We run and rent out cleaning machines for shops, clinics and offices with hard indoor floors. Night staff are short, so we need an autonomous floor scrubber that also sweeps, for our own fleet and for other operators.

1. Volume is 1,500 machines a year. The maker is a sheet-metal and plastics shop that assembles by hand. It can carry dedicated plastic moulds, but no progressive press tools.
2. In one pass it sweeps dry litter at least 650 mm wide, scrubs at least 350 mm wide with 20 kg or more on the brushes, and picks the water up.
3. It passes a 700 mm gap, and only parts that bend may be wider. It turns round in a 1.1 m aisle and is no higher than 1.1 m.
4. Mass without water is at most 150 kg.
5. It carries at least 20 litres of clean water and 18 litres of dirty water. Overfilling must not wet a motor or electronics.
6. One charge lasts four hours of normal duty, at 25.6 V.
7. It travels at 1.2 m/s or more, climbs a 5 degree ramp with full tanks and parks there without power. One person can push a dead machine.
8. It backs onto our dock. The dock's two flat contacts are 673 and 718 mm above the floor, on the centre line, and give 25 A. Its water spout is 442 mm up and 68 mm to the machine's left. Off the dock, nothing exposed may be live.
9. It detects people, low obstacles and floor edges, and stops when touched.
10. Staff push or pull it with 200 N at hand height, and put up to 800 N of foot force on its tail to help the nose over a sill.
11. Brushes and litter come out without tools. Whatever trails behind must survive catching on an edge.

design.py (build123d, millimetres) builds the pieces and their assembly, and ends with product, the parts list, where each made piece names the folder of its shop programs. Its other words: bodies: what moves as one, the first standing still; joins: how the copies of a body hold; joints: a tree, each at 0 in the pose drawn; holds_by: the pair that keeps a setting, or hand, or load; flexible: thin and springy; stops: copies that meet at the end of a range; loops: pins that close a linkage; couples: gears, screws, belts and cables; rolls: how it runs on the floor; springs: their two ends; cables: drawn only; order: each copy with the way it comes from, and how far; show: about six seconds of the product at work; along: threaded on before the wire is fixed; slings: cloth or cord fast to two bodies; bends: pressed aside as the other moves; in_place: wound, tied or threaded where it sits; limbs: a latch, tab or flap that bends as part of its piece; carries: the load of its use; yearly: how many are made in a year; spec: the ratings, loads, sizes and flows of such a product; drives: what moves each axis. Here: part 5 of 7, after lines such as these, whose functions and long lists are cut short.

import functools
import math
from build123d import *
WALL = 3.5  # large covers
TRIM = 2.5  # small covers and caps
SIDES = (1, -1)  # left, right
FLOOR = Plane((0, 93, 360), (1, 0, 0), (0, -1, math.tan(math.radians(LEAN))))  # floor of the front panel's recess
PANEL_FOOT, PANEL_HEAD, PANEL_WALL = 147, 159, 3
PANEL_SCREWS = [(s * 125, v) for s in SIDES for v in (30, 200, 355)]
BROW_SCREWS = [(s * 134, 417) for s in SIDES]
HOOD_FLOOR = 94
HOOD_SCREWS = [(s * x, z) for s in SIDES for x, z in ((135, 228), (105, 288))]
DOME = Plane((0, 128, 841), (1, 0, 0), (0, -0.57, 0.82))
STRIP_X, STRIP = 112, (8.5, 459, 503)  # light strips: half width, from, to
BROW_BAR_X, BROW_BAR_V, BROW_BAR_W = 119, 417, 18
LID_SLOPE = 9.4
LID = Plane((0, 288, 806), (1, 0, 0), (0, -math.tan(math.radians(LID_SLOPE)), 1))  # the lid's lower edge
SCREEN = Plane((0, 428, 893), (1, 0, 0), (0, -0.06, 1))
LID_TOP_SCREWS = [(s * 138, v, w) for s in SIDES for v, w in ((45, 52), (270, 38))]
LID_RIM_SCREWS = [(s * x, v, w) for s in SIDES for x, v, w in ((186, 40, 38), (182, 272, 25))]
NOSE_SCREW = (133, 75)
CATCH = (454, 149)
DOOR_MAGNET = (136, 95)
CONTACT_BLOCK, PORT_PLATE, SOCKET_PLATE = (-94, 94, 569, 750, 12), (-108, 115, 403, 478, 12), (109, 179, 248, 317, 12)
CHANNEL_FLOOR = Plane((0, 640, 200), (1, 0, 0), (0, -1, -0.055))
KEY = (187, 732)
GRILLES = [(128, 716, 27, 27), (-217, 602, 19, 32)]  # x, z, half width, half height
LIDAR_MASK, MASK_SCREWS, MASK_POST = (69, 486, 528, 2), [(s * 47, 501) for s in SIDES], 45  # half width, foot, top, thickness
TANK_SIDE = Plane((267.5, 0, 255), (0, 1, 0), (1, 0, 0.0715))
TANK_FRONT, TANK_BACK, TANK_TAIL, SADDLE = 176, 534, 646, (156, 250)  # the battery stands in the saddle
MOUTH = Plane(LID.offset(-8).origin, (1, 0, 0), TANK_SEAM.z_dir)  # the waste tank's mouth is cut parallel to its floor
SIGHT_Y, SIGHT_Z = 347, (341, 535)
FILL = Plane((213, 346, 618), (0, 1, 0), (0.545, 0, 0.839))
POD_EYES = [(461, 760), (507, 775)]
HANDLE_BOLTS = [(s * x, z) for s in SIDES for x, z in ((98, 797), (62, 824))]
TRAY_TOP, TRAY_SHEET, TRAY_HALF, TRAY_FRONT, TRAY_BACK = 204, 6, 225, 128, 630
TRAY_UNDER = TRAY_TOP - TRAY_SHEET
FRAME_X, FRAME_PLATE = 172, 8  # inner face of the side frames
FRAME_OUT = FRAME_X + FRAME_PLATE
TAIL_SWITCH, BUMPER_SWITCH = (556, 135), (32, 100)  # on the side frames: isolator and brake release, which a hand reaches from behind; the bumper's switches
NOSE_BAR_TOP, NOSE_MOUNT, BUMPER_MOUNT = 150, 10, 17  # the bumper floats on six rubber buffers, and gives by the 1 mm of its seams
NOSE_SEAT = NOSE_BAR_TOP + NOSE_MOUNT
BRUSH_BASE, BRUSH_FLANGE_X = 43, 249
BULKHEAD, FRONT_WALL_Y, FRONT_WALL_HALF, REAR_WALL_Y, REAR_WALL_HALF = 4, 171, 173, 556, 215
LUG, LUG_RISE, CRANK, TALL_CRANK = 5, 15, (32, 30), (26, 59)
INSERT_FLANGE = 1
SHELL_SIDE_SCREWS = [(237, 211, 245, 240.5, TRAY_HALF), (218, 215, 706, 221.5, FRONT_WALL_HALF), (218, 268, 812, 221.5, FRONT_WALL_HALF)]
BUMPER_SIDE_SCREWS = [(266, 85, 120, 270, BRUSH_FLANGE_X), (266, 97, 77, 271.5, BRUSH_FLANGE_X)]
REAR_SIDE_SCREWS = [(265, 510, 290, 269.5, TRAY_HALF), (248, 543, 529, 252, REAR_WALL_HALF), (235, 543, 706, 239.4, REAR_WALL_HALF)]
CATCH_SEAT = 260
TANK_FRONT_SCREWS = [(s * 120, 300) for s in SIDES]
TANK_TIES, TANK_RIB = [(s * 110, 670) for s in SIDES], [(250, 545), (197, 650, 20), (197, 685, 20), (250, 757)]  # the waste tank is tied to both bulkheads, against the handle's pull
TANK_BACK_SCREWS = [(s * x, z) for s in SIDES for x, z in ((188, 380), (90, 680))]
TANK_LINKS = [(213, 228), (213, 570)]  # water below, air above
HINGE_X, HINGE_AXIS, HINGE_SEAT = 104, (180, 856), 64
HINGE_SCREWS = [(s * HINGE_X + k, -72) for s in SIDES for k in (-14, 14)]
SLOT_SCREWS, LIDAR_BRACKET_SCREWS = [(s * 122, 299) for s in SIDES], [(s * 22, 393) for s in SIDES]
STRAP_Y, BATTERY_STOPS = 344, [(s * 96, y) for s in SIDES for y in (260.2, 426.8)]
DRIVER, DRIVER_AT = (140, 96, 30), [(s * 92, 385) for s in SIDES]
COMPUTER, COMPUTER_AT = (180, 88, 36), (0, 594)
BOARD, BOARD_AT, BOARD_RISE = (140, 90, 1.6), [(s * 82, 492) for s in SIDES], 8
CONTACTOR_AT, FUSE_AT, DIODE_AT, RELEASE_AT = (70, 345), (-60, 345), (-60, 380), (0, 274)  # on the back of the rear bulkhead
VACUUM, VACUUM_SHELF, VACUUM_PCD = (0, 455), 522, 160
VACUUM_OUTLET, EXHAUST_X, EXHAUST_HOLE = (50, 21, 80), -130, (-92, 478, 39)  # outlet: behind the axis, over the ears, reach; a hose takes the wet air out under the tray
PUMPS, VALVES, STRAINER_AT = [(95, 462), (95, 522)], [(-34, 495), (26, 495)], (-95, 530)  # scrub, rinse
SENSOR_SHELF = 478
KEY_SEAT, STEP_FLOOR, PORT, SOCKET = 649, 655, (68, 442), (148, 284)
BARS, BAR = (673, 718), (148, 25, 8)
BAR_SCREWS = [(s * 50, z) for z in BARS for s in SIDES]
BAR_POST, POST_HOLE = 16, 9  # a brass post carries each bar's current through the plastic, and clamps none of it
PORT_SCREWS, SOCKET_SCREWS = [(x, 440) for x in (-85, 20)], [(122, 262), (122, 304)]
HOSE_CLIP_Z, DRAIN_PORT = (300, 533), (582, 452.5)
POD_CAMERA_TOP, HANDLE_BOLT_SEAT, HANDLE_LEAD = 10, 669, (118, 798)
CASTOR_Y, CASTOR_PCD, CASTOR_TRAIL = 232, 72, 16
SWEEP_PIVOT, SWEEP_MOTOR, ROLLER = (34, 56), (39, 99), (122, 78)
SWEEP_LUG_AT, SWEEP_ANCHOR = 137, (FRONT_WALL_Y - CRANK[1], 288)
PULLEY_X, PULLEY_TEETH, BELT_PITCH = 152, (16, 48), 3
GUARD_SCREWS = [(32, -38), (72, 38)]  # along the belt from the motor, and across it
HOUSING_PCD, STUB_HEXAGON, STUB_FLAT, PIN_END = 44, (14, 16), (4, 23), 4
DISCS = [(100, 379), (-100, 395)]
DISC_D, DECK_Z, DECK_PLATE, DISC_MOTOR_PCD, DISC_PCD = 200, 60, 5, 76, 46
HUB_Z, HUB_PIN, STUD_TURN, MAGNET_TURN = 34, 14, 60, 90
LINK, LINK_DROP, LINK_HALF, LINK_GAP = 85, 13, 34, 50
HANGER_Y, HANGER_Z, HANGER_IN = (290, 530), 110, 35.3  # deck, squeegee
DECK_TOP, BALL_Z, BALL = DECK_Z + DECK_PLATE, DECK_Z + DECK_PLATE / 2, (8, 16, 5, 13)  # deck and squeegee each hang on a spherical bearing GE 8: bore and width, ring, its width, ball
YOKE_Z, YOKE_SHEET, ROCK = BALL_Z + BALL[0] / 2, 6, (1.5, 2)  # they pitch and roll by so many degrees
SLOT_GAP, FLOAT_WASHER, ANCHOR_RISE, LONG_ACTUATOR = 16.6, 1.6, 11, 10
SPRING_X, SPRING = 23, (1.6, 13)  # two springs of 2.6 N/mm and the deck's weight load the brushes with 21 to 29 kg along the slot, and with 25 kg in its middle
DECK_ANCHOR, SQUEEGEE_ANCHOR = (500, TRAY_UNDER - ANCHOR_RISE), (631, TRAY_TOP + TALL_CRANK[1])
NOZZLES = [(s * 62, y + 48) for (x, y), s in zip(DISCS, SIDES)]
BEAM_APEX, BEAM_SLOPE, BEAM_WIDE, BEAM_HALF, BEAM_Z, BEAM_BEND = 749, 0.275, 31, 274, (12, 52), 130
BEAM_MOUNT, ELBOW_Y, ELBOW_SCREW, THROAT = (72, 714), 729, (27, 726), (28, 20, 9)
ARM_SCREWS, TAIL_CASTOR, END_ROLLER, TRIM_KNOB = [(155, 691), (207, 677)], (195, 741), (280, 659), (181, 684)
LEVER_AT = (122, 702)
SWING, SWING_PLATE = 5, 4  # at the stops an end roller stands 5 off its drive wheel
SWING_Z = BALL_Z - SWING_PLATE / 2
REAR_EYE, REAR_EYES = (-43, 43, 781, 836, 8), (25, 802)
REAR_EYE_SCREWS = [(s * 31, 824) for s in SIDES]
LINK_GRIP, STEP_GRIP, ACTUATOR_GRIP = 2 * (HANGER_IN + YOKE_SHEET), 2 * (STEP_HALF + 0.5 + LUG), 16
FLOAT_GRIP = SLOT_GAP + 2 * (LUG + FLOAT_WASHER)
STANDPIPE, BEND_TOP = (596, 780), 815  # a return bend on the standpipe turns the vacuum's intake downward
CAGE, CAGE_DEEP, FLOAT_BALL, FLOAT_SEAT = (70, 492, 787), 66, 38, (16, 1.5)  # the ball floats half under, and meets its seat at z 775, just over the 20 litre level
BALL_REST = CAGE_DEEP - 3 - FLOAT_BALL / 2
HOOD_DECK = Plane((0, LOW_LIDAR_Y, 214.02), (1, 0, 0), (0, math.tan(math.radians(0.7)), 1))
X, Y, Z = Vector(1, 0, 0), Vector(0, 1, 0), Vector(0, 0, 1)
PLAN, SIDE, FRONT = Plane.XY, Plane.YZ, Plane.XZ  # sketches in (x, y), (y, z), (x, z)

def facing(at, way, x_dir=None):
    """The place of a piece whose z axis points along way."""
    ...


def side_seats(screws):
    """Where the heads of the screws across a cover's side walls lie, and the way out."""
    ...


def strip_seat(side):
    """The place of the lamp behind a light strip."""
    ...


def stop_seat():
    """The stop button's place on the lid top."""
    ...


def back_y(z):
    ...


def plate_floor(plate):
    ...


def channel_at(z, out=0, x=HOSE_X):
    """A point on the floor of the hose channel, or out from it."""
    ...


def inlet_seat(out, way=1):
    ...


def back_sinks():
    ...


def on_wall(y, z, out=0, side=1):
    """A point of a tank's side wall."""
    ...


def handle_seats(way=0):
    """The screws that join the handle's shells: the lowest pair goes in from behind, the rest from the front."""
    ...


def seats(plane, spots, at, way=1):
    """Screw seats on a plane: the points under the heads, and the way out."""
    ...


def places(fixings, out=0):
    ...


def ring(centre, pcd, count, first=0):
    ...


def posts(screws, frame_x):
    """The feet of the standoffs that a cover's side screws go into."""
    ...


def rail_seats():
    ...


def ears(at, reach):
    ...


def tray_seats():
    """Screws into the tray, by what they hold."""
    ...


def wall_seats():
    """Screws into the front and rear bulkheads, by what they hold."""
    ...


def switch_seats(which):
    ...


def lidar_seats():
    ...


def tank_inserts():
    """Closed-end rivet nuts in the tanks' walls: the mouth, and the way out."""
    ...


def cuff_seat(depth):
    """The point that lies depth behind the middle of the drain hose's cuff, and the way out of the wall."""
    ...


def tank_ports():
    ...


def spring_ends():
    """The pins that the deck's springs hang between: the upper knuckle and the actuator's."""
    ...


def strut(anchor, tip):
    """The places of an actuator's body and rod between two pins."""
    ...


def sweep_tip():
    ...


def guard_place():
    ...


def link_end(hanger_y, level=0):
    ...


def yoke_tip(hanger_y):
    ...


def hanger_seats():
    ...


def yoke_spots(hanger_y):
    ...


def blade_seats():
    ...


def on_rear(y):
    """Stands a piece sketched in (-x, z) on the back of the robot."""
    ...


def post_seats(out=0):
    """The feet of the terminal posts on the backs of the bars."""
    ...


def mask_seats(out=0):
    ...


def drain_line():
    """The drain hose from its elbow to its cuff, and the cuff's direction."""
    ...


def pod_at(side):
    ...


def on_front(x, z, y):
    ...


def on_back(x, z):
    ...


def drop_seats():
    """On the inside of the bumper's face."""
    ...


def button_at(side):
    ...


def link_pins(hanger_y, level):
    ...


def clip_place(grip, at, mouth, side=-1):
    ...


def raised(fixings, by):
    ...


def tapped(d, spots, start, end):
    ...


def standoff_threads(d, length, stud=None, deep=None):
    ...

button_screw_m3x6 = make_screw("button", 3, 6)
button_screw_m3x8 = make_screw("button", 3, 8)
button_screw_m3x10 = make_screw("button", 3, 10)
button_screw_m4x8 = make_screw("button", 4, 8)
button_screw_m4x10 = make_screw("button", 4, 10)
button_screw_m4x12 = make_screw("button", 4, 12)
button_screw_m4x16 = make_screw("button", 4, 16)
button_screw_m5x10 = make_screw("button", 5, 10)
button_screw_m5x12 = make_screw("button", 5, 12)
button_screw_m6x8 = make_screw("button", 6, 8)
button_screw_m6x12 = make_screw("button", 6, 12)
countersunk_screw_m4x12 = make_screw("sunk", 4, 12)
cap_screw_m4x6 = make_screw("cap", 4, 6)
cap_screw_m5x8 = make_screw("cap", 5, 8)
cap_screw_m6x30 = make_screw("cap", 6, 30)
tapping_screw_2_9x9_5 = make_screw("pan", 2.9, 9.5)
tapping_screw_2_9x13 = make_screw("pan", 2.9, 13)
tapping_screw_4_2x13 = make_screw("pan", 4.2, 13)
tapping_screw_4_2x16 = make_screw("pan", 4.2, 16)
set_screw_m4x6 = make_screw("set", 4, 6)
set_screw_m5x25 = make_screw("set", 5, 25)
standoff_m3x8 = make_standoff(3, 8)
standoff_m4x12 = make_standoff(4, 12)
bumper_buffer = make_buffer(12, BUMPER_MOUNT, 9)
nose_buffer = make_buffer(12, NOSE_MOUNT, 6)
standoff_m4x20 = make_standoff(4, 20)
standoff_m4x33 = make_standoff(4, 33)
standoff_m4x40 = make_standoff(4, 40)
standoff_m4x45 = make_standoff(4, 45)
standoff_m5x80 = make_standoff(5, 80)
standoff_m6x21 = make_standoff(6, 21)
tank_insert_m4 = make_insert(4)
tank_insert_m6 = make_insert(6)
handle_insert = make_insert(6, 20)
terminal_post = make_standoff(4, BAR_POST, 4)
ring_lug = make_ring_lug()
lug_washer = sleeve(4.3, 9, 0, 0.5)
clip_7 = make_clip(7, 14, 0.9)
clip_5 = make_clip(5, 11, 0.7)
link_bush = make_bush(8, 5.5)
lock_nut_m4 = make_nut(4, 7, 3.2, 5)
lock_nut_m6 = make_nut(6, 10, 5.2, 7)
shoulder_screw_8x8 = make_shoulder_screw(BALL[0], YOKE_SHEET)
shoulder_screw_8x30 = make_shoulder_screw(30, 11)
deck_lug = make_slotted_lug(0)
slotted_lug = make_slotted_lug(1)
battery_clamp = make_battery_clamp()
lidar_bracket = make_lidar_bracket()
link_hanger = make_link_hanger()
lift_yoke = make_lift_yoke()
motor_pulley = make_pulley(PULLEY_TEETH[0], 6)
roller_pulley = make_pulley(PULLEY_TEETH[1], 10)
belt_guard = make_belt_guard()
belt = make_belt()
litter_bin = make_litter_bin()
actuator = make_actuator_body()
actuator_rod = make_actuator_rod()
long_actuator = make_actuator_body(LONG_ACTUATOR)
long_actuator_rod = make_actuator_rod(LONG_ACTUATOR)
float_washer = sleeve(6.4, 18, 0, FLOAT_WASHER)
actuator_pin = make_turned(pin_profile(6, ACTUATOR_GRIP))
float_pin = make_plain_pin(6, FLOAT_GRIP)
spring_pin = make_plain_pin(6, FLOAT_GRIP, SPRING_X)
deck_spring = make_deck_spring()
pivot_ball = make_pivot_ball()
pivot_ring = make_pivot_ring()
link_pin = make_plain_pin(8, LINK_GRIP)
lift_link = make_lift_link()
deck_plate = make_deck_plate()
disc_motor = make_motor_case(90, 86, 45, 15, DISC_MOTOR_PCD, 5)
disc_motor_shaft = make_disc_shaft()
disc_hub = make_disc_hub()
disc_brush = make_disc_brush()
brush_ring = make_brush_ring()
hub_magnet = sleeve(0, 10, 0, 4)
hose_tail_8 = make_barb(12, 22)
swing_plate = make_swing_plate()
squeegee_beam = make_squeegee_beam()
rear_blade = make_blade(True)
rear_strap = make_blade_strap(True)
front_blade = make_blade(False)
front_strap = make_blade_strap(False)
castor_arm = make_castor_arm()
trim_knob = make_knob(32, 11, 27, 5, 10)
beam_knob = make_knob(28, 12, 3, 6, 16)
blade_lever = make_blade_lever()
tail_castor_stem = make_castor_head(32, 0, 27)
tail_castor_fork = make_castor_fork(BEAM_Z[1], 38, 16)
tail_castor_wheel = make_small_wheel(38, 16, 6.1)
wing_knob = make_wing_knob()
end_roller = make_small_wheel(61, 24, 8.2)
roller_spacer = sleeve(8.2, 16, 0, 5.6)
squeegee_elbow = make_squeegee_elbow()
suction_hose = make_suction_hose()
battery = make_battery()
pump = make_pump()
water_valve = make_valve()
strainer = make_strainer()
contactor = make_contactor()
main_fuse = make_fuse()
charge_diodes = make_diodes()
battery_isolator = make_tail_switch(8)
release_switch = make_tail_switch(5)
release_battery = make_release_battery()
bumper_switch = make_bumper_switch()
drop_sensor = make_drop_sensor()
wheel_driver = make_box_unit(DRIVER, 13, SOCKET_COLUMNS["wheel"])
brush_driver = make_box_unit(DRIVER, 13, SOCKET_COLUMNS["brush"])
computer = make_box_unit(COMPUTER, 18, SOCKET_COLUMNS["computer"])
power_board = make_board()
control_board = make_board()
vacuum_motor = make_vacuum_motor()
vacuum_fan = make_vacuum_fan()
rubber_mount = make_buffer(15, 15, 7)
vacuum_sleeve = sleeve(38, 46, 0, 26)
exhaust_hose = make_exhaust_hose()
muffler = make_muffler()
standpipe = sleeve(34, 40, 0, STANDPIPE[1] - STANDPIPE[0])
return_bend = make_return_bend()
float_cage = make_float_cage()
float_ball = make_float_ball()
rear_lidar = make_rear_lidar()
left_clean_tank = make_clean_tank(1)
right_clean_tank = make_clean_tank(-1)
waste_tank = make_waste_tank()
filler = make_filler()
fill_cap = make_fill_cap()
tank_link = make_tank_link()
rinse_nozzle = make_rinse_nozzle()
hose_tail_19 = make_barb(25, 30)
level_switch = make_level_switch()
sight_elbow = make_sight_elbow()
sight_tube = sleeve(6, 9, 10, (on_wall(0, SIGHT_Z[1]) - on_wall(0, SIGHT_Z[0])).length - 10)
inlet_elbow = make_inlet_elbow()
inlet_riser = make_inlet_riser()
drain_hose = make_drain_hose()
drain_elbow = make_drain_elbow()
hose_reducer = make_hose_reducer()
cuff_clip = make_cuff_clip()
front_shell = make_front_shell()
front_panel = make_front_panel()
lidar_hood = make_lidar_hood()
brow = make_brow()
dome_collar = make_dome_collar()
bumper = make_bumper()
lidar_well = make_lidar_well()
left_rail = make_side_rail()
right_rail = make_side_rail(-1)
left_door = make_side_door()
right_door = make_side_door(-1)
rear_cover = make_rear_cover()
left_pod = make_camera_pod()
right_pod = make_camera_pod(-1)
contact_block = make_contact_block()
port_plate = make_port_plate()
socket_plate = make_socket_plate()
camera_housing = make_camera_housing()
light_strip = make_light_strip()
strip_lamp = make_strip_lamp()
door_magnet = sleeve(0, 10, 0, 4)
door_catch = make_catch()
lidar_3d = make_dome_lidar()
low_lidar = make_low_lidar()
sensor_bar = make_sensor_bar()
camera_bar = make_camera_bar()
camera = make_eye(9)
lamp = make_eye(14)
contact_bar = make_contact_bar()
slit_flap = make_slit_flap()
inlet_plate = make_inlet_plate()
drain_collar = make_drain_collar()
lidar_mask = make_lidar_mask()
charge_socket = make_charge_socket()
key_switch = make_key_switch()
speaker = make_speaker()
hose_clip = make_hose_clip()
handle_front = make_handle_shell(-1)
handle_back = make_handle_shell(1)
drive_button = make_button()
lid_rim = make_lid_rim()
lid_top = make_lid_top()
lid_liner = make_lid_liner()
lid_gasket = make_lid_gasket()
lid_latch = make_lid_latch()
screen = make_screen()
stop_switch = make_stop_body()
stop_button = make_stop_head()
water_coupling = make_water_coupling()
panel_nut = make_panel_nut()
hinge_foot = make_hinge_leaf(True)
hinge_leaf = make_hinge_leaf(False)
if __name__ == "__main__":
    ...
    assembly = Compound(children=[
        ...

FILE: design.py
        guard_place() * belt_guard,  # Belt guard-1
        *[place * button_screw_m4x8 for place in places(seats(Plane(guard_place()), GUARD_SCREWS, TRIM))],  # Button screw M4x8
        facing((PULLEY_X, *SWEEP_MOTOR), X, Y) * motor_pulley,  # Motor pulley-1
        facing((PULLEY_X, *ROLLER), X, Y) * roller_pulley,  # Roller pulley-1
        Location() * belt,  # Belt-1
        *[place * set_screw_m4x6 for place in places([(Vector(PULLEY_X + 15.5, *SWEEP_MOTOR) + Y * 8, Y)])],  # Set screw M4x6
        *[place * set_screw_m4x6 for place in places([(Vector(PULLEY_X + 15.5, *ROLLER) + Y * (STUB_FLAT[0] + 6), Y)])],  # Set screw M4x6
        Location() * litter_bin,  # Litter bin-1
        strut(SWEEP_ANCHOR, sweep_tip())[0] * actuator,  # Actuator-1
        strut(SWEEP_ANCHOR, sweep_tip())[1] * actuator_rod,  # Actuator rod-1
        facing((ACTUATOR_GRIP / 2, *SWEEP_ANCHOR), X) * actuator_pin,  # Actuator pin-1
        clip_place(ACTUATOR_GRIP, SWEEP_ANCHOR, -Z * -1) * clip_5,  # Clip 5-1
        facing((ACTUATOR_GRIP / 2, *sweep_tip()), X) * actuator_pin,  # Actuator pin-2
        clip_place(ACTUATOR_GRIP, sweep_tip(), -Z * -1) * clip_5,  # Clip 5-2
        strut(DECK_ANCHOR, yoke_tip(HANGER_Y[0]))[0] * actuator,  # Actuator-2
        strut(DECK_ANCHOR, yoke_tip(HANGER_Y[0]))[1] * actuator_rod,  # Actuator rod-2
        facing((ACTUATOR_GRIP / 2, *DECK_ANCHOR), X) * actuator_pin,  # Actuator pin-3
        clip_place(ACTUATOR_GRIP, DECK_ANCHOR, -Z * -1) * clip_5,  # Clip 5-3
        strut(SQUEEGEE_ANCHOR, yoke_tip(HANGER_Y[1]))[0] * long_actuator,  # Long actuator-1
        strut(SQUEEGEE_ANCHOR, yoke_tip(HANGER_Y[1]))[1] * long_actuator_rod,  # Long actuator rod-1
        facing((ACTUATOR_GRIP / 2, *SQUEEGEE_ANCHOR), X) * actuator_pin,  # Actuator pin-4
        clip_place(ACTUATOR_GRIP, SQUEEGEE_ANCHOR, Y * -1) * clip_5,  # Clip 5-4
        facing((0, *yoke_tip(HANGER_Y[1])), X) * float_pin,  # Float pin-1
        *[place * clip_5 for place in [clip_place(FLOAT_GRIP, yoke_tip(HANGER_Y[1]), -Z, s) for s in SIDES]],  # Clip 5
        *[place * float_washer for place in [facing((s * (SLOT_GAP / 2 + LUG + 0.1), *yoke_tip(HANGER_Y[1])), X * s) for s in SIDES]],  # Float washer
        facing((0, *yoke_tip(HANGER_Y[0])), X) * spring_pin,  # Spring pin-1
        *[place * clip_5 for place in [clip_place(FLOAT_GRIP, yoke_tip(HANGER_Y[0]), -Z, s) for s in SIDES]],  # Clip 5
        *[place * float_washer for place in [facing((s * (SLOT_GAP / 2 + LUG + 0.1), *yoke_tip(HANGER_Y[0])), X * s) for s in SIDES]],  # Float washer
        *[place * deck_spring for place in [Pos(s * SPRING_X, 0, 0) * strut(*spring_ends())[0] for s in SIDES]],  # Deck spring
        *[place * pivot_ball for place in [Pos(*yoke_spots(y)[0], BALL_Z) for y in HANGER_Y]],  # Pivot ball
        *[place * pivot_ring for place in [Pos(*yoke_spots(y)[0], BALL_Z) for y in HANGER_Y]],  # Pivot ring
        Pos(0, HANGER_Y[0], 0) * link_hanger,  # Link hanger-1
        *[place * button_screw_m6x12 for place in places(hanger_seats()[0:4])],  # Button screw M6x12
        Pos(0, link_end(HANGER_Y[0])[0], 0) * lift_yoke,  # Lift yoke-1
        *[place * deck_lug for place in [facing((x, yoke_tip(HANGER_Y[0])[0], YOKE_Z + YOKE_SHEET), X, Y) for x in (SLOT_GAP / 2, -SLOT_GAP / 2 - LUG)]],  # Deck lug
        Pos(0, *link_pins(HANGER_Y[0], 0)[0]) * Rot(-LINK_DROP, 0, 0) * lift_link,  # Lift link-1
        *[place * link_bush for place in places([(Vector(s * LINK_HALF, *at), X * s) for s in SIDES for at in link_pins(HANGER_Y[0], 0)])],  # Link bush
        Pos(0, *link_pins(HANGER_Y[0], 1)[0]) * Rot(-LINK_DROP, 0, 0) * lift_link,  # Lift link-2
        *[place * link_bush for place in places([(Vector(s * LINK_HALF, *at), X * s) for s in SIDES for at in link_pins(HANGER_Y[0], 1)])],  # Link bush
        *[place * link_pin for place in [facing((0, *link_pins(HANGER_Y[0], k)[0]), X) for k in (0, 1)]],  # Link pin
        *[place * clip_7 for place in [clip_place(LINK_GRIP, link_pins(HANGER_Y[0], k)[0], Y, s) for k in (0, 1) for s in SIDES]],  # Clip 7
        *[place * link_pin for place in [facing((0, *link_pins(HANGER_Y[0], k)[1]), X) for k in (0, 1)]],  # Link pin
        *[place * clip_7 for place in [clip_place(LINK_GRIP, link_pins(HANGER_Y[0], k)[1], Y, s) for k in (0, 1) for s in SIDES]],  # Clip 7
        Pos(0, HANGER_Y[1], 0) * link_hanger,  # Link hanger-2
        *[place * button_screw_m6x12 for place in places(hanger_seats()[4:8])],  # Button screw M6x12
        Pos(0, link_end(HANGER_Y[1])[0], 0) * lift_yoke,  # Lift yoke-2
        *[place * slotted_lug for place in [facing((x, yoke_tip(HANGER_Y[1])[0], YOKE_Z + YOKE_SHEET), X, Y) for x in (SLOT_GAP / 2, -SLOT_GAP / 2 - LUG)]],  # Slotted lug
        Pos(0, *link_pins(HANGER_Y[1], 0)[0]) * Rot(-LINK_DROP, 0, 0) * lift_link,  # Lift link-3
        *[place * link_bush for place in places([(Vector(s * LINK_HALF, *at), X * s) for s in SIDES for at in link_pins(HANGER_Y[1], 0)])],  # Link bush
        Pos(0, *link_pins(HANGER_Y[1], 1)[0]) * Rot(-LINK_DROP, 0, 0) * lift_link,  # Lift link-4
        *[place * link_bush for place in places([(Vector(s * LINK_HALF, *at), X * s) for s in SIDES for at in link_pins(HANGER_Y[1], 1)])],  # Link bush
        *[place * link_pin for place in [facing((0, *link_pins(HANGER_Y[1], k)[0]), X) for k in (0, 1)]],  # Link pin
        *[place * clip_7 for place in [clip_place(LINK_GRIP, link_pins(HANGER_Y[1], k)[0], Y, s) for k in (0, 1) for s in SIDES]],  # Clip 7
        *[place * link_pin for place in [facing((0, *link_pins(HANGER_Y[1], k)[1]), X) for k in (0, 1)]],  # Link pin
        *[place * clip_7 for place in [clip_place(LINK_GRIP, link_pins(HANGER_Y[1], k)[1], Y, s) for k in (0, 1) for s in SIDES]],  # Clip 7
        Location() * deck_plate,  # Deck plate-1
        *[place * shoulder_screw_8x8 for place in places(seats(PLAN, yoke_spots(HANGER_Y[0]), YOKE_Z - BALL[0], -1))],  # Shoulder screw 8x8
        Pos(*DISCS[0], DECK_TOP) * disc_motor,  # Disc motor-1
        Pos(*DISCS[0], DECK_TOP) * disc_motor_shaft,  # Disc motor shaft-1
        Pos(*DISCS[0], HUB_Z) * disc_hub,  # Disc hub-1
        Pos(*DISCS[0], 0) * disc_brush,  # Disc brush-1
        *[place * button_screw_m5x12 for place in places(seats(PLAN, ring(DISCS[0], DISC_MOTOR_PCD, 4, 45), DECK_Z, -1))],  # Button screw M5x12
        *[place * set_screw_m5x25 for place in places([(Vector(*DISCS[0], HUB_Z + HUB_PIN) + X * 22, X)])],  # Set screw M5x25
        *[place * cap_screw_m5x8 for place in places(seats(PLAN, ring(DISCS[0], DISC_PCD, 3, STUD_TURN), HUB_Z + 10, -1))],  # Cap screw M5x8
        Pos(*DISCS[0], 0) * brush_ring,  # Brush ring-1
        *[place * hub_magnet for place in places(seats(PLAN, ring(DISCS[0], DISC_PCD, 3, MAGNET_TURN), HUB_Z + 10))],  # Hub magnet
        Pos(*DISCS[1], DECK_TOP) * disc_motor,  # Disc motor-2
        Pos(*DISCS[1], DECK_TOP) * disc_motor_shaft,  # Disc motor shaft-2
        Pos(*DISCS[1], HUB_Z) * disc_hub,  # Disc hub-2
        Pos(*DISCS[1], 0) * disc_brush,  # Disc brush-2
        *[place * button_screw_m5x12 for place in places(seats(PLAN, ring(DISCS[1], DISC_MOTOR_PCD, 4, 45), DECK_Z, -1))],  # Button screw M5x12
        *[place * set_screw_m5x25 for place in places([(Vector(*DISCS[1], HUB_Z + HUB_PIN) + X * 22, X)])],  # Set screw M5x25
        *[place * cap_screw_m5x8 for place in places(seats(PLAN, ring(DISCS[1], DISC_PCD, 3, STUD_TURN), HUB_Z + 10, -1))],  # Cap screw M5x8
        Pos(*DISCS[1], 0) * brush_ring,  # Brush ring-2
        *[place * hub_magnet for place in places(seats(PLAN, ring(DISCS[1], DISC_PCD, 3, MAGNET_TURN), HUB_Z + 10))],  # Hub magnet
        *[place * hose_tail_8 for place in places(seats(PLAN, NOZZLES, DECK_TOP))],  # Hose tail 8
        Location() * swing_plate,  # Swing plate-1
        *[place * shoulder_screw_8x8 for place in places(seats(PLAN, yoke_spots(HANGER_Y[1]), YOKE_Z - BALL[0], -1))],  # Shoulder screw 8x8
        Location() * squeegee_beam,  # Squeegee beam-1
        Location() * rear_blade,  # Rear blade-1
        Location() * rear_strap,  # Rear strap-1
        *[place * button_screw_m4x12 for place in places(blade_seats()[:6])],  # Button screw M4x12
        Location() * front_blade,  # Front blade-1
        Location() * front_strap,  # Front strap-1
        *[place * button_screw_m4x12 for place in places(blade_seats()[6:])],  # Button screw M4x12
        *[place * castor_arm for place in [Pos(0, 0, BEAM_Z[1]), Pos(0, 0, BEAM_Z[1] + 3) * Rot(0, 180, 0)]],  # Castor arm
        *[place * button_screw_m5x10 for place in places(seats(PLAN, [(s * x, y) for s in SIDES for x, y in ARM_SCREWS] + [(-TRIM_KNOB[0], TRIM_KNOB[1])], BEAM_Z[1] + 3))],  # Button screw M5x10
        Pos(*TRIM_KNOB, BEAM_Z[1] + 3) * trim_knob,  # Trim knob-1
        *[place * beam_knob for place in places(seats(PLAN, ears((0, BEAM_MOUNT[1]), BEAM_MOUNT[0]), SWING_Z + SWING_PLATE))],  # Beam knob
        *[place * blade_lever for place in [Pos(s * LEVER_AT[0], LEVER_AT[1], BEAM_Z[1]) * Rot(0, 0, 90 + s * 75) for s in SIDES]],  # Blade lever
        *[place * button_screw_m4x10 for place in places(seats(PLAN, ears((0, LEVER_AT[1]), LEVER_AT[0]), BEAM_Z[1] + 3))],  # Button screw M4x10
        Pos(1 * TAIL_CASTOR[0], TAIL_CASTOR[1], BEAM_Z[1]) * tail_castor_stem,  # Tail castor stem-1
        Pos(1 * TAIL_CASTOR[0], TAIL_CASTOR[1], BEAM_Z[1]) * tail_castor_fork,  # Tail castor fork-1
        Pos(1 * TAIL_CASTOR[0], TAIL_CASTOR[1], BEAM_Z[1] + 3) * wing_knob,  # Wing knob-1
        facing((1 * TAIL_CASTOR[0], TAIL_CASTOR[1] + CASTOR_TRAIL, 19), X) * tail_castor_wheel,  # Tail castor wheel-1
        Pos(1 * END_ROLLER[0], END_ROLLER[1], BEAM_Z[1] + 3) * roller_spacer,  # Roller spacer-1
        Pos(1 * END_ROLLER[0], END_ROLLER[1], BEAM_Z[1] + 20.8) * end_roller,  # End roller-1
        Pos(1 * END_ROLLER[0], END_ROLLER[1], BEAM_Z[1] + 33) * shoulder_screw_8x30,  # Shoulder screw 8x30-1
        facing((1 * END_ROLLER[0], END_ROLLER[1], BEAM_Z[1]), -Z, Y) * lock_nut_m6,  # Lock nut M6-1
        Pos(-1 * TAIL_CASTOR[0], TAIL_CASTOR[1], BEAM_Z[1]) * tail_castor_stem,  # Tail castor stem-2
        Pos(-1 * TAIL_CASTOR[0], TAIL_CASTOR[1], BEAM_Z[1]) * tail_castor_fork,  # Tail castor fork-2
        Pos(-1 * TAIL_CASTOR[0], TAIL_CASTOR[1], BEAM_Z[1] + 3) * wing_knob,  # Wing knob-2
        facing((-1 * TAIL_CASTOR[0], TAIL_CASTOR[1] + CASTOR_TRAIL, 19), X) * tail_castor_wheel,  # Tail castor wheel-2
        Pos(-1 * END_ROLLER[0], END_ROLLER[1], BEAM_Z[1] + 3) * roller_spacer,  # Roller spacer-2
        Pos(-1 * END_ROLLER[0], END_ROLLER[1], BEAM_Z[1] + 20.8) * end_roller,  # End roller-2
        Pos(-1 * END_ROLLER[0], END_ROLLER[1], BEAM_Z[1] + 33) * shoulder_screw_8x30,  # Shoulder screw 8x30-2
        facing((-1 * END_ROLLER[0], END_ROLLER[1], BEAM_Z[1]), -Z, Y) * lock_nut_m6,  # Lock nut M6-2
        Location() * squeegee_elbow,  # Squeegee elbow-1
        *[place * button_screw_m4x16 for place in places(seats(PLAN, ears((0, ELBOW_SCREW[1]), ELBOW_SCREW[0]), BEAM_Z[1] - 9, -1))],  # Button screw M4x16
        Location() * suction_hose,  # Suction hose-1
        Location() * battery,  # Battery-1
        *[place * battery_clamp for place in [Pos(0, STRAP_Y, 0) * Rot(0, 0, turn) for turn in (0, 180)]],  # Battery clamp
        *[place * button_screw_m6x8 for place in places(tray_seats()["strap"])],  # Button screw M6x8
        *[place * cap_screw_m4x6 for place in places(tray_seats()["stops"])],  # Cap screw M4x6
        *[place * pump for place in [Pos(*at, TRAY_TOP) for at in PUMPS]],  # Pump
        *[place * water_valve for place in [Pos(*at, TRAY_TOP) * Rot(0, 0, turn) for at, turn in zip(VALVES, (0, 180))]],  # Water valve
        Pos(*STRAINER_AT, TRAY_TOP) * strainer,  # Strainer-1
        *[place * button_screw_m4x8 for place in places(tray_seats()["pumps"])],  # Button screw M4x8
        on_back(*CONTACTOR_AT) * contactor,  # Contactor-1
        on_back(*FUSE_AT) * main_fuse,  # Main fuse-1
        on_back(*DIODE_AT) * charge_diodes,  # Charge diodes-1
        *[place * button_screw_m4x8 for place in places(wall_seats()["power"])],  # Button screw M4x8
        on_front(*DRIVER_AT[0], FRONT_WALL_Y) * wheel_driver,  # Wheel driver-1
        on_front(*DRIVER_AT[1], FRONT_WALL_Y) * brush_driver,  # Brush driver-1
        on_front(*COMPUTER_AT, FRONT_WALL_Y) * computer,  # Computer-1
        *[place * button_screw_m4x8 for place in places(wall_seats()["boxes"])],  # Button screw M4x8
        on_front(*BOARD_AT[0], FRONT_WALL_Y - BOARD_RISE) * power_board,  # Power board-1
        on_front(*BOARD_AT[1], FRONT_WALL_Y - BOARD_RISE) * control_board,  # Control board-1
        *[place * standoff_m3x8 for place in places(wall_seats()["boards"])],  # Standoff M3x8
        *[place * button_screw_m3x6 for place in places(raised(wall_seats()["boards"], BOARD_RISE + BOARD[2]))],  # Button screw M3x6
        Pos(*VACUUM, VACUUM_SHELF + 15) * vacuum_motor,  # Vacuum motor-1
        Pos(*VACUUM, VACUUM_SHELF + 15) * vacuum_fan,  # Vacuum fan-1
        *[place * rubber_mount for place in places(seats(PLAN, ring(VACUUM, VACUUM_PCD, 3, 90), VACUUM_SHELF))],  # Rubber mount
        *[place * button_screw_m4x10 for place in places(seats(PLAN, ring(VACUUM, VACUUM_PCD, 3, 90), VACUUM_SHELF + 19))],  # Button screw M4x10
        Pos(*VACUUM, VACUUM_SHELF + 60) * vacuum_sleeve,  # Vacuum sleeve-1
        Location() * exhaust_hose,  # Exhaust hose-1
        Pos(*EXHAUST_HOLE[:2], TRAY_UNDER) * muffler,  # Muffler-1
        Pos(*VACUUM, STANDPIPE[0]) * standpipe,  # Standpipe-1
        Location() * return_bend,  # Return bend-1
        Pos(*CAGE) * float_cage,  # Float cage-1
        Pos(*CAGE) * Pos(0, 0, -BALL_REST) * float_ball,  # Float ball-1
        Pos(*VACUUM, STANDPIPE[1] - 13) * vacuum_sleeve,  # Vacuum sleeve-2
        Pos(0, 618, SENSOR_SHELF) * rear_lidar,  # Rear lidar-1
        *[place * button_screw_m4x8 for place in places(seats(PLAN, ears((0, 618), 31), SENSOR_SHELF + 3))],  # Button screw M4x8
        Location() * left_clean_tank,  # Left clean tank-1
        Location() * right_clean_tank,  # Right clean tank-1
        *[place * tank_link for place in places(seats(SIDE, TANK_LINKS, 0))],  # Tank link
        MOUTH.location * waste_tank,  # Waste tank-1
        FILL.location * filler,  # Filler-1
        FILL.location * fill_cap,  # Fill cap-1
        *[place * tank_insert_m6 for place in places(tank_inserts()["clean M6"])],  # Tank insert M6
        *[place * tank_insert_m6 for place in places(tank_inserts()["waste M6"])],  # Tank insert M6
        *[place * handle_insert for place in places(tank_inserts()["handle"])],  # Handle insert
        *[place * tank_insert_m4 for place in places(tank_inserts()["waste M4"])],  # Tank insert M4
        *[place * standoff_m6x21 for place in places(seats(FRONT, TANK_BACK_SCREWS[::2], -TANK_BACK - INSERT_FLANGE, -1))],  # Standoff M6x21
        *[place * standoff_m6x21 for place in places(seats(FRONT, TANK_BACK_SCREWS[1::2], -TANK_BACK - INSERT_FLANGE, -1))],  # Standoff M6x21
        *[place * standoff_m6x21 for place in places(tank_inserts()["waste M6"][2:], INSERT_FLANGE)],  # Standoff M6x21
        *[place * button_screw_m6x12 for place in places(seats(FRONT, TANK_FRONT_SCREWS + TANK_TIES, -FRONT_WALL_Y) + seats(FRONT, TANK_BACK_SCREWS, -REAR_WALL_Y - BULKHEAD, -1))],  # Button screw M6x12
        *[place * hose_tail_8 for place in places(tank_ports()["tails"])],  # Hose tail 8
        *[place * rinse_nozzle for place in places(tank_ports()["rinse"])],  # Rinse nozzle
        *[place * hose_tail_19 for place in places(tank_ports()["drain"])],  # Hose tail 19
        *[place * level_switch for place in places(tank_ports()["clean levels"])],  # Level switch
        *[place * level_switch for place in places(tank_ports()["waste level"])],  # Level switch
        *[place * sight_elbow for place in [facing(on_wall(SIGHT_Y, z, -14), TANK_SIDE.z_dir, Y * s) for z, s in zip(SIGHT_Z, SIDES)]],  # Sight elbow
        facing(on_wall(SIGHT_Y, SIGHT_Z[0], -2), TANK_SIDE.y_dir) * sight_tube,  # Sight tube-1
        Location() * inlet_elbow,  # Inlet elbow-1
        Location() * inlet_riser,  # Inlet riser-1
        Location() * drain_hose,  # Drain hose-1
        Location() * drain_elbow,  # Drain elbow-1
        facing((18 - REAR_WALL_HALF, DRAIN_PORT[0], drain_line()[0][0].Z), X) * hose_reducer,  # Hose reducer-1
        facing(*cuff_seat(0)[0], drain_line()[1].cross(cuff_seat(0)[0][1])) * cuff_clip,  # Cuff clip-1
        *[place * countersunk_screw_m4x12 for place in places(cuff_seat(16.2))],  # Countersunk screw M4x12
        Location() * front_shell,  # Front shell-1
        FLOOR.location * front_panel,  # Front panel-1
        Location() * lidar_hood,  # Lidar hood-1
        FLOOR.location * brow,  # Brow-1
        DOME.location * dome_collar,  # Dome collar-1
        Location() * bumper,  # Bumper-1
        Location() * lidar_well,  # Lidar well-1
        Location() * left_rail,  # Left rail-1
        Location() * right_rail,  # Right rail-1
        Location() * left_door,  # Left door-1
        Location() * right_door,  # Right door-1
        Location() * rear_cover,  # Rear cover-1
        pod_at(1) * left_pod,  # Left pod-1
        pod_at(-1) * right_pod,  # Right pod-1
        on_rear(plate_floor(CONTACT_BLOCK)) * contact_block,  # Contact block-1
        on_rear(plate_floor(PORT_PLATE)) * port_plate,  # Port plate-1
        on_rear(plate_floor(SOCKET_PLATE)) * socket_plate,  # Socket plate-1
        on_rear(TANK_TAIL) * camera_housing,  # Camera housing-1
        *[place * light_strip for place in [FLOOR.location * Pos(s * STRIP_X, 0, 0) for s in SIDES]],  # Light strip
        *[place * strip_lamp for place in [strip_seat(s)[0].location for s in SIDES]],  # Strip lamp
        *[place * standoff_m4x12 for place in places(posts(SHELL_SIDE_SCREWS[0:1], SHELL_SIDE_SCREWS[0][4]))],  # Standoff M4x12
        *[place * standoff_m4x45 for place in places(posts(SHELL_SIDE_SCREWS[1:2], SHELL_SIDE_SCREWS[1][4]))],  # Standoff M4x45
        *[place * standoff_m4x45 for place in places(posts(SHELL_SIDE_SCREWS[2:3], SHELL_SIDE_SCREWS[2][4]))],  # Standoff M4x45
        *[place * countersunk_screw_m4x12 for place in places(side_seats(SHELL_SIDE_SCREWS))],  # Countersunk screw M4x12
        *[place * bumper_buffer for place in places(posts(BUMPER_SIDE_SCREWS, BRUSH_FLANGE_X))],  # Bumper buffer

        *[place * nose_buffer for place in places(seats(PLAN, ears((0, NOSE_SCREW[1]), NOSE_SCREW[0]), NOSE_BAR_TOP))],  # Nose buffer
        *[place * countersunk_screw_m4x12 for place in places(side_seats(BUMPER_SIDE_SCREWS))],  # Countersunk screw M4x12
        *[place * standoff_m4x40 for place in places(posts(REAR_SIDE_SCREWS[0:1], REAR_SIDE_SCREWS[0][4]))],  # Standoff M4x40
        *[place * standoff_m4x33 for place in places(posts(REAR_SIDE_SCREWS[1:2], REAR_SIDE_SCREWS[1][4]))],  # Standoff M4x33
        *[place * standoff_m4x20 for place in places(posts(REAR_SIDE_SCREWS[2:3], REAR_SIDE_SCREWS[2][4]))],  # Standoff M4x20
        *[place * countersunk_screw_m4x12 for place in places(side_seats(REAR_SIDE_SCREWS))],  # Countersunk screw M4x12
        *[place * countersunk_screw_m4x12 for place in places(back_sinks())],  # Countersunk screw M4x12
        *[place * button_screw_m4x8 for place in places(rail_seats())],  # Button screw M4x8
        *[place * button_screw_m4x8 for place in places(seats(PLAN, ears((0, NOSE_SCREW[1]), NOSE_SCREW[0]), NOSE_SEAT + 3))],  # Button screw M4x8
        *[place * tapping_screw_4_2x13 for place in places(seats(FLOOR, PANEL_SCREWS, -WALL, -1))],  # Tapping screw 4.2x13
        *[place * tapping_screw_4_2x13 for place in places(seats(FLOOR, BROW_SCREWS, -WALL, -1))],  # Tapping screw 4.2x13
        *[place * tapping_screw_4_2x13 for place in places(seats(FRONT, HOOD_SCREWS, -HOOD_FLOOR - WALL, -1))],  # Tapping screw 4.2x13
        *[place * door_magnet for place in places([(Vector(s * BRUSH_FLANGE_X, *DOOR_MAGNET), X * s) for s in SIDES])],  # Door magnet
        *[place * standoff_m5x80 for place in places([(Vector(s * FRAME_OUT, *CATCH), X * s) for s in SIDES])],  # Standoff M5x80
        *[place * door_catch for place in [facing((s * (CATCH_SEAT + 3.5), *CATCH), X * s, Y + Z * 0.2) for s in SIDES]],  # Door catch
        DOME.location * lidar_3d,  # 3D lidar-1
        Location() * lidar_bracket,  # Lidar bracket-1
        *[place * button_screw_m3x8 for place in places(lidar_seats())],  # Button screw M3x8
        *[place * button_screw_m4x8 for place in places(seats(FLOOR, LIDAR_BRACKET_SCREWS, 0))],  # Button screw M4x8
        HOOD_DECK.location * Pos(0, 0, -PANEL_WALL - 0.05) * low_lidar,  # Low lidar-1
        *[place * button_screw_m3x10 for place in places(seats(HOOD_DECK, ears((0, 8), 13), 0))],  # Button screw M3x10
        FLOOR.location * Pos(0, SLOT_SCREWS[0][1], -WALL) * sensor_bar,  # Sensor bar-1
        *[place * button_screw_m4x10 for place in places(seats(FLOOR, SLOT_SCREWS, 0))],  # Button screw M4x10
        FLOOR.location * camera_bar,  # Camera bar-1
        *[place * button_screw_m3x10 for place in places(seats(FLOOR, ears((0, BROW_BAR_V), BROW_BAR_X), BROW_BAR_W + 3))],  # Button screw M3x10
        *[place * camera for place in [pod_at(s) * Pos(s * POD_EYES[0][0], POD_EYES[0][1], POD_CAMERA_TOP) for s in SIDES]],  # Camera
        on_rear(TANK_TAIL) * Pos(1 * REAR_EYES[0], REAR_EYES[1], 39 - TRIM) * camera,  # Camera-3
        *[place * lamp for place in [pod_at(s) * Pos(s * POD_EYES[1][0], POD_EYES[1][1], POD_CAMERA_TOP) for s in SIDES]],  # Lamp
        on_rear(TANK_TAIL) * Pos(-1 * REAR_EYES[0], REAR_EYES[1], 39 - TRIM) * lamp,  # Lamp-3
        *[place * button_screw_m4x10 for place in places(raised(tank_inserts()["waste M4"][:6], INSERT_FLANGE + TRIM))],  # Button screw M4x10
        *[place * button_screw_m4x10 for place in places(seats(FRONT, REAR_EYE_SCREWS, -TANK_TAIL - INSERT_FLANGE - TRIM, -1))],  # Button screw M4x10
        *[place * contact_bar for place in [on_rear(plate_floor(CONTACT_BLOCK)) * Pos(0, z, TRIM) for z in BARS]],  # Contact bar
        *[place * button_screw_m4x10 for place in places(seats(FRONT, BAR_SCREWS, WALL - plate_floor(CONTACT_BLOCK)))],  # Button screw M4x10
        on_rear(plate_floor(CONTACT_BLOCK) + 6) * slit_flap,  # Slit flap-1
        *[place * tapping_screw_2_9x9_5 for place in places(seats(FRONT, PORT_SCREWS, WALL - plate_floor(PORT_PLATE)) + seats(FRONT, SOCKET_SCREWS, WALL - plate_floor(SOCKET_PLATE)))],  # Tapping screw 2.9x9.5
        on_rear(plate_floor(SOCKET_PLATE) + 9) * Pos(-SOCKET[0], SOCKET[1], 0) * charge_socket,  # Charge socket-1
        facing((KEY[0], KEY_SEAT, KEY[1]), Y, X) * key_switch,  # Key switch-1
        facing((GRILLES[0][0] - 9, back_y(GRILLES[0][1]) - WALL - 0.05, GRILLES[0][1]), Vector(0, 1, 0.0293)) * speaker,  # Speaker-1
        *[place * hose_clip for place in [facing(channel_at(z), -CHANNEL_FLOOR.z_dir, X) for z in HOSE_CLIP_Z]],  # Hose clip
        *[place * lock_nut_m4 for place in places([(channel_at(z, -WALL), CHANNEL_FLOOR.z_dir) for z in HOSE_CLIP_Z])],  # Lock nut M4
        Location() * handle_front,  # Handle front-1
        Location() * handle_back,  # Handle back-1
        *[place * drive_button for place in [button_at(s) for s in SIDES]],  # Drive button
        *[place * tapping_screw_2_9x13 for place in places(handle_seats())],  # Tapping screw 2.9x13
        *[place * cap_screw_m6x30 for place in places(seats(FRONT, HANDLE_BOLTS, -HANDLE_BOLT_SEAT, -1))],  # Cap screw M6x30
        LID.location * lid_rim,  # Lid rim-1
        LID.location * lid_top,  # Lid top-1
        LID.location * lid_liner,  # Lid liner-1
        LID.location * lid_gasket,  # Lid gasket-1
        LID.location * lid_latch,  # Lid latch-1
        *[place * tapping_screw_4_2x13 for place in places([(LID.from_local_coords((u, v, w - TRIM)), -LID.z_dir) for u, v, w in LID_TOP_SCREWS + LID_RIM_SCREWS])],  # Tapping screw 4.2x13
        SCREEN.location * screen,  # Screen-1
        stop_seat().location * stop_switch,  # Stop switch-1
        stop_seat().location * stop_button,  # Stop button-1
        facing((PORT[0], plate_floor(PORT_PLATE), PORT[1]), Y) * water_coupling,  # Water coupling-1
        *[place * panel_nut for place in places([(Vector(KEY[0], KEY_SEAT - WALL, KEY[1]), -Y)])],  # Panel nut
        *[place * panel_nut for place in places(seats(stop_seat(), [(0, 0)], -PANEL_WALL - 0.03, -1))],  # Panel nut
        *[place * panel_nut for place in places([(Vector(PORT[0], plate_floor(PORT_PLATE) - WALL, PORT[1]), -Y)])],  # Panel nut
        *[place * panel_nut for place in places([(Vector(SOCKET[0], plate_floor(SOCKET_PLATE) - WALL, SOCKET[1]), -Y)])],  # Panel nut
        *[place * hinge_foot for place in [Pos(s * HINGE_X, *HINGE_AXIS) for s in SIDES]],  # Hinge foot
        *[place * hinge_leaf for place in [Pos(s * HINGE_X, *HINGE_AXIS) * Rot(LID_SLOPE, 0, 0) for s in SIDES]],  # Hinge leaf
        *[place * tapping_screw_4_2x16 for place in places(seats(LID, HINGE_SCREWS, HINGE_SEAT - 4, -1))],  # Tapping screw 4.2x16
        *[place * button_screw_m4x8 for place in places(wall_seats()["hinges"])],  # Button screw M4x8
        *[place * terminal_post for place in places(post_seats())],  # Terminal post
        *[place * ring_lug for place in [facing(at, way, -Z * s) for s, (at, way) in zip(SIDES, post_seats(BAR_POST))]],  # Ring lug
        *[place * lug_washer for place in places(post_seats(BAR_POST + 1))],  # Lug washer
        *[place * button_screw_m4x8 for place in places(post_seats(BAR_POST + 1.5))],  # Button screw M4x8
        *[place * bumper_switch for place in [facing((s * FRAME_OUT, *BUMPER_SWITCH), X * s, Z * s) for s in SIDES]],  # Bumper switch
        *[place * button_screw_m4x8 for place in places(switch_seats("bumper"))],  # Button screw M4x8
        *[place * drop_sensor for place in [facing(at, way, Z.cross(way)) for at, way in drop_seats()]],  # Drop sensor
        facing((FRAME_X, *TAIL_SWITCH), -X, -Y) * release_switch,  # Release switch-1
        facing((-FRAME_X, *TAIL_SWITCH), X, Y) * battery_isolator,  # Battery isolator-1
        *[place * button_screw_m4x8 for place in places(switch_seats("tail"))],  # Button screw M4x8
        on_back(*RELEASE_AT) * Rot(0, 0, 90) * release_battery,  # Release battery-1
        *[place * button_screw_m4x8 for place in places(wall_seats()["release"])],  # Button screw M4x8
        CHANNEL_FLOOR.offset(-1.5).location * inlet_plate,  # Inlet plate-1
        *[place * button_screw_m4x12 for place in places(inlet_seat(1.5))],  # Button screw M4x12
        *[place * lock_nut_m4 for place in places(inlet_seat(-WALL, -1))],  # Lock nut M4
        Location() * drain_collar,  # Drain collar-1
        *[place * standoff_m4x45 for place in places(mask_seats())],  # Standoff M4x45
        on_rear(REAR_WALL_Y + BULKHEAD + MASK_POST) * lidar_mask,  # Lidar mask-1
        *[place * button_screw_m4x8 for place in places(mask_seats(MASK_POST + LIDAR_MASK[3]))],  # Button screw M4x8
    ])

FORWARD = -Y
product = {
    "name": "Autonomous sweeper and scrubber-dryer",
    "yearly": 1500,
    "pieces": {  # machine screws without a lock nut go in with thread-locker, and the wheel covers with flange sealant
        "Button screw M3x6": {"bought": "ISO7380 M3x6", "finish": "blackened steel"},
        "Button screw M3x8": {"bought": "ISO7380 M3x8", "finish": "blackened steel"},
        "Button screw M3x10": {"bought": "ISO7380 M3x10", "finish": "blackened steel"},
        "Button screw M4x8": {"bought": "ISO7380 M4x8", "finish": "blackened steel"},
        "Button screw M4x10": {"bought": "ISO7380 M4x10", "finish": "blackened steel"},
        "Button screw M4x12": {"bought": "ISO7380 M4x12", "finish": "blackened steel"},
        "Button screw M4x16": {"bought": "ISO7380 M4x16", "finish": "blackened steel"},
        "Button screw M5x10": {"bought": "ISO7380 M5x10", "finish": "blackened steel"},
        "Button screw M5x12": {"bought": "ISO7380 M5x12", "finish": "blackened steel"},
        "Button screw M6x8": {"bought": "ISO7380 M6x8", "finish": "blackened steel"},
        "Button screw M6x10": {"bought": "ISO7380 M6x10", "finish": "blackened steel"},
        "Button screw M6x12": {"bought": "ISO7380 M6x12", "finish": "blackened steel"},
        "Button screw M6x16": {"bought": "ISO7380 M6x16", "finish": "blackened steel"},
        "Countersunk screw M3x16": {"bought": "ISO10642 M3x16"},
        "Countersunk screw M4x12": {"bought": "ISO10642 M4x12", "finish": "blackened steel"},
        "Countersunk screw M3x12": {"bought": "ISO10642 M3x12"},
        "Cap screw M4x6": {"bought": "ISO4762 M4x6"},
        "Cap screw M5x8": {"bought": "ISO4762 M5x8"},
        "Cap screw M6x14": {"bought": "ISO4762 M6x14"},
        "Cap screw M6x30": {"bought": "ISO4762 M6x30", "finish": "blackened steel"},
        "Tapping screw 2.9x9.5": {"bought": "TAPPING 2.9x9.5", "finish": "blackened steel"},
        "Tapping screw 2.9x13": {"bought": "TAPPING 2.9x13", "finish": "blackened steel"},
        "Tapping screw 4.2x13": {"bought": "TAPPING 4.2x13", "finish": "blackened steel"},
        "Tapping screw 4.2x16": {"bought": "TAPPING 4.2x16", "finish": "blackened steel"},
        "Set screw M4x6": {"bought": "ISO4026 M4x6"},
        "Set screw M5x25": {"bought": "ISO4026 M5x25"},
        "Standoff M3x8": {"bought": "hexagon standoff M3 x 8, male and female", "material": "brass C360", "finish": "nickel", "threads": standoff_threads(3, 8)},
        "Standoff M4x12": {"bought": "hexagon standoff M4 x 12, male and female", "material": "stainless steel 304", "finish": "stainless steel", "threads": standoff_threads(4, 12)},
        "Bumper buffer": {"bought": "rubber buffer 12 x 17, 40 Shore A, stud and tapped hole M4", "material": "rubber NR", "finish": "black rubber", "grams": 6, "threads": standoff_threads(4, BUMPER_MOUNT, 4, 9)},
        "Nose buffer": {"bought": "rubber buffer 12 x 10, 40 Shore A, stud and tapped hole M4", "material": "rubber NR", "finish": "black rubber", "grams": 5, "threads": standoff_threads(4, NOSE_MOUNT, 4, 6)},
        "Standoff M4x20": {"bought": "hexagon standoff M4 x 20, male and female", "material": "stainless steel 304", "finish": "stainless steel", "threads": standoff_threads(4, 20)},
        "Standoff M4x33": {"bought": "hexagon standoff M4 x 33, male and female", "material": "stainless steel 304", "finish": "stainless steel", "threads": standoff_threads(4, 33)},
        "Standoff M4x40": {"bought": "hexagon standoff M4 x 40, male and female", "material": "stainless steel 304", "finish": "stainless steel", "threads": standoff_threads(4, 40)},
        "Standoff M4x45": {"bought": "hexagon standoff M4 x 45, male and female", "material": "stainless steel 304", "finish": "stainless steel", "threads": standoff_threads(4, 45)},
        "Standoff M5x80": {"bought": "hexagon standoff M5 x 80, male and female", "material": "stainless steel 304", "finish": "stainless steel", "threads": standoff_threads(5, 80)},
        "Standoff M6x21": {"bought": "hexagon standoff M6 x 21, male and female", "material": "stainless steel 304", "finish": "stainless steel", "threads": standoff_threads(6, 21)},
        "Tank insert M4": {"bought": "closed-end knurled rivet nut M4 with sealing collar", "material": "brass C360", "finish": "brass", "threads": tapped(4, [(0, 0)], INSERT_FLANGE, -12)},
        "Tank insert M6": {"bought": "closed-end knurled rivet nut M6 with sealing collar", "material": "brass C360", "finish": "brass", "threads": tapped(6, [(0, 0)], INSERT_FLANGE, -12)},
        "Handle insert": {"bought": "closed-end knurled rivet nut M6 with sealing collar, flange 20", "material": "brass C360", "finish": "brass", "threads": tapped(6, [(0, 0)], INSERT_FLANGE, -12)},
        "Terminal post": {"bought": "hexagon standoff M4 x 16, male and female, stud 4", "material": "brass C360", "finish": "nickel", "threads": standoff_threads(4, BAR_POST, 4)},
        "Ring lug": {"bought": "crimp ring terminal DIN 46234, M4, 6 mm2", "material": "copper", "finish": "nickel"},
        "Lug washer": {"bought": "DIN137 M4"},
        "Clip 7": {"bought": "DIN6799 7"},
        "Clip 5": {"bought": "DIN6799 5"},
        "Link bush": {"bought": "flanged plain bush 8 x 10 x 5.5, flange 15, plastic", "material": "acetal (POM)", "finish": "white plastic"},
        "Pivot bush": {"bought": "flanged plain bush 10 x 12 x 7, flange 17, plastic", "material": "acetal (POM)", "finish": "white plastic"},
        "Lock nut M4": {"bought": "ISO10511 M4"},
        "Lock nut M6": {"bought": "ISO7040 M6"},
        "Wave washer": {"bought": "DIN137 M8"},
        "Shoulder screw 8x8": {"bought": "low head shoulder screw 8 x 8, M6", "material": "stainless steel 304", "finish": "stainless steel", "threads": [{"male": True, "d": 6, "pitch": 1, "from": [0, 0, -BALL[0]], "to": [0, 0, -BALL[0] - YOKE_SHEET]}]},
        "Shoulder screw 8x30": {"bought": "low head shoulder screw 8 x 30, M6", "material": "stainless steel 304", "finish": "stainless steel", "threads": [{"male": True, "d": 6, "pitch": 1, "from": [0, 0, -30], "to": [0, 0, -41]}]},
        "Tray": {"folder": "tray", "material": "mild steel S235", "finish": "black paint"},
        "Left frame": {"folder": "side_frame", "material": "mild steel S235", "finish": "black paint"},
        "Right frame": {"folder": "side_frame", "material": "mild steel S235", "finish": "black paint"},
        "Castor bridge": {"folder": "castor_bridge", "material": "mild steel S235", "finish": "black paint"},
        "Nose bar": {"folder": "nose_bar", "material": "mild steel S235", "finish": "black paint"},
        "Left brush bracket": {"folder": "left_brush_bracket", "material": "mild steel S235", "finish": "black paint"},
        "Right brush bracket": {"folder": "right_brush_bracket", "material": "mild steel S235", "finish": "black paint"},
        "Gusset": {"folder": "gusset", "material": "mild steel S235", "finish": "black paint"},
        "Short lug": {"folder": "short_lug", "material": "mild steel S235", "finish": "black paint"},
        "Anchor lug": {"folder": "anchor_lug", "material": "mild steel S235", "finish": "black paint"},
        "Cranked lug": {"folder": "cranked_lug", "material": "mild steel S235", "finish": "black paint"},
        "Tall lug": {"folder": "tall_lug", "material": "mild steel S235", "finish": "black paint"},
        "Deck lug": {"folder": "deck_lug", "material": "mild steel S235", "finish": "black paint"},
        "Slotted lug": {"folder": "slotted_lug", "material": "mild steel S235", "finish": "black paint"},
        "Step lug": {"folder": "step_lug", "material": "mild steel S235", "finish": "black paint"},
        "Drain tab": {"folder": "drain_tab", "material": "mild steel S235", "finish": "black paint"},
        "Front bulkhead": {"folder": "front_bulkhead", "material": "mild steel S235", "finish": "black paint"},
        "Rear bulkhead": {"folder": "rear_bulkhead", "material": "mild steel S235", "finish": "black paint"},
        "Vacuum shelf": {"folder": "vacuum_shelf", "material": "mild steel S235", "finish": "black paint"},
        "Sensor shelf": {"folder": "sensor_shelf", "material": "mild steel S235", "finish": "black paint"},
        "Battery clamp": {"folder": "battery_clamp", "material": "mild steel S235", "finish": "black paint"},
        "Lidar bracket": {"folder": "lidar_bracket", "material": "mild steel S235", "finish": "black paint"},
        "Step": {"folder": "step", "material": "mild steel S235", "finish": "black paint"},
        "Drive cheek": {"folder": "drive_cheek", "material": "mild steel S235", "finish": "black paint"},
        "Idler cheek": {"folder": "idler_cheek", "material": "mild steel S235", "finish": "black paint"},
        "Sweep hood": {"folder": "sweep_hood", "material": "mild steel S235", "finish": "black paint"},
        "Litter ramp": {"folder": "litter_ramp", "material": "mild steel S235", "finish": "black paint"},
        "Link hanger": {"folder": "link_hanger", "material": "mild steel S235", "finish": "black paint"},
        "Lift yoke": {"folder": "lift_yoke", "material": "mild steel S235", "finish": "black paint"},
        "Step pin": {"folder": "step_pin", "material": "stainless steel 304", "finish": "stainless steel"},
        "Front edge strip": {"bought": "cable edge protector for 6 mm plate, slot 40 x 30", "material": "rubber EPDM", "finish": "black rubber"},
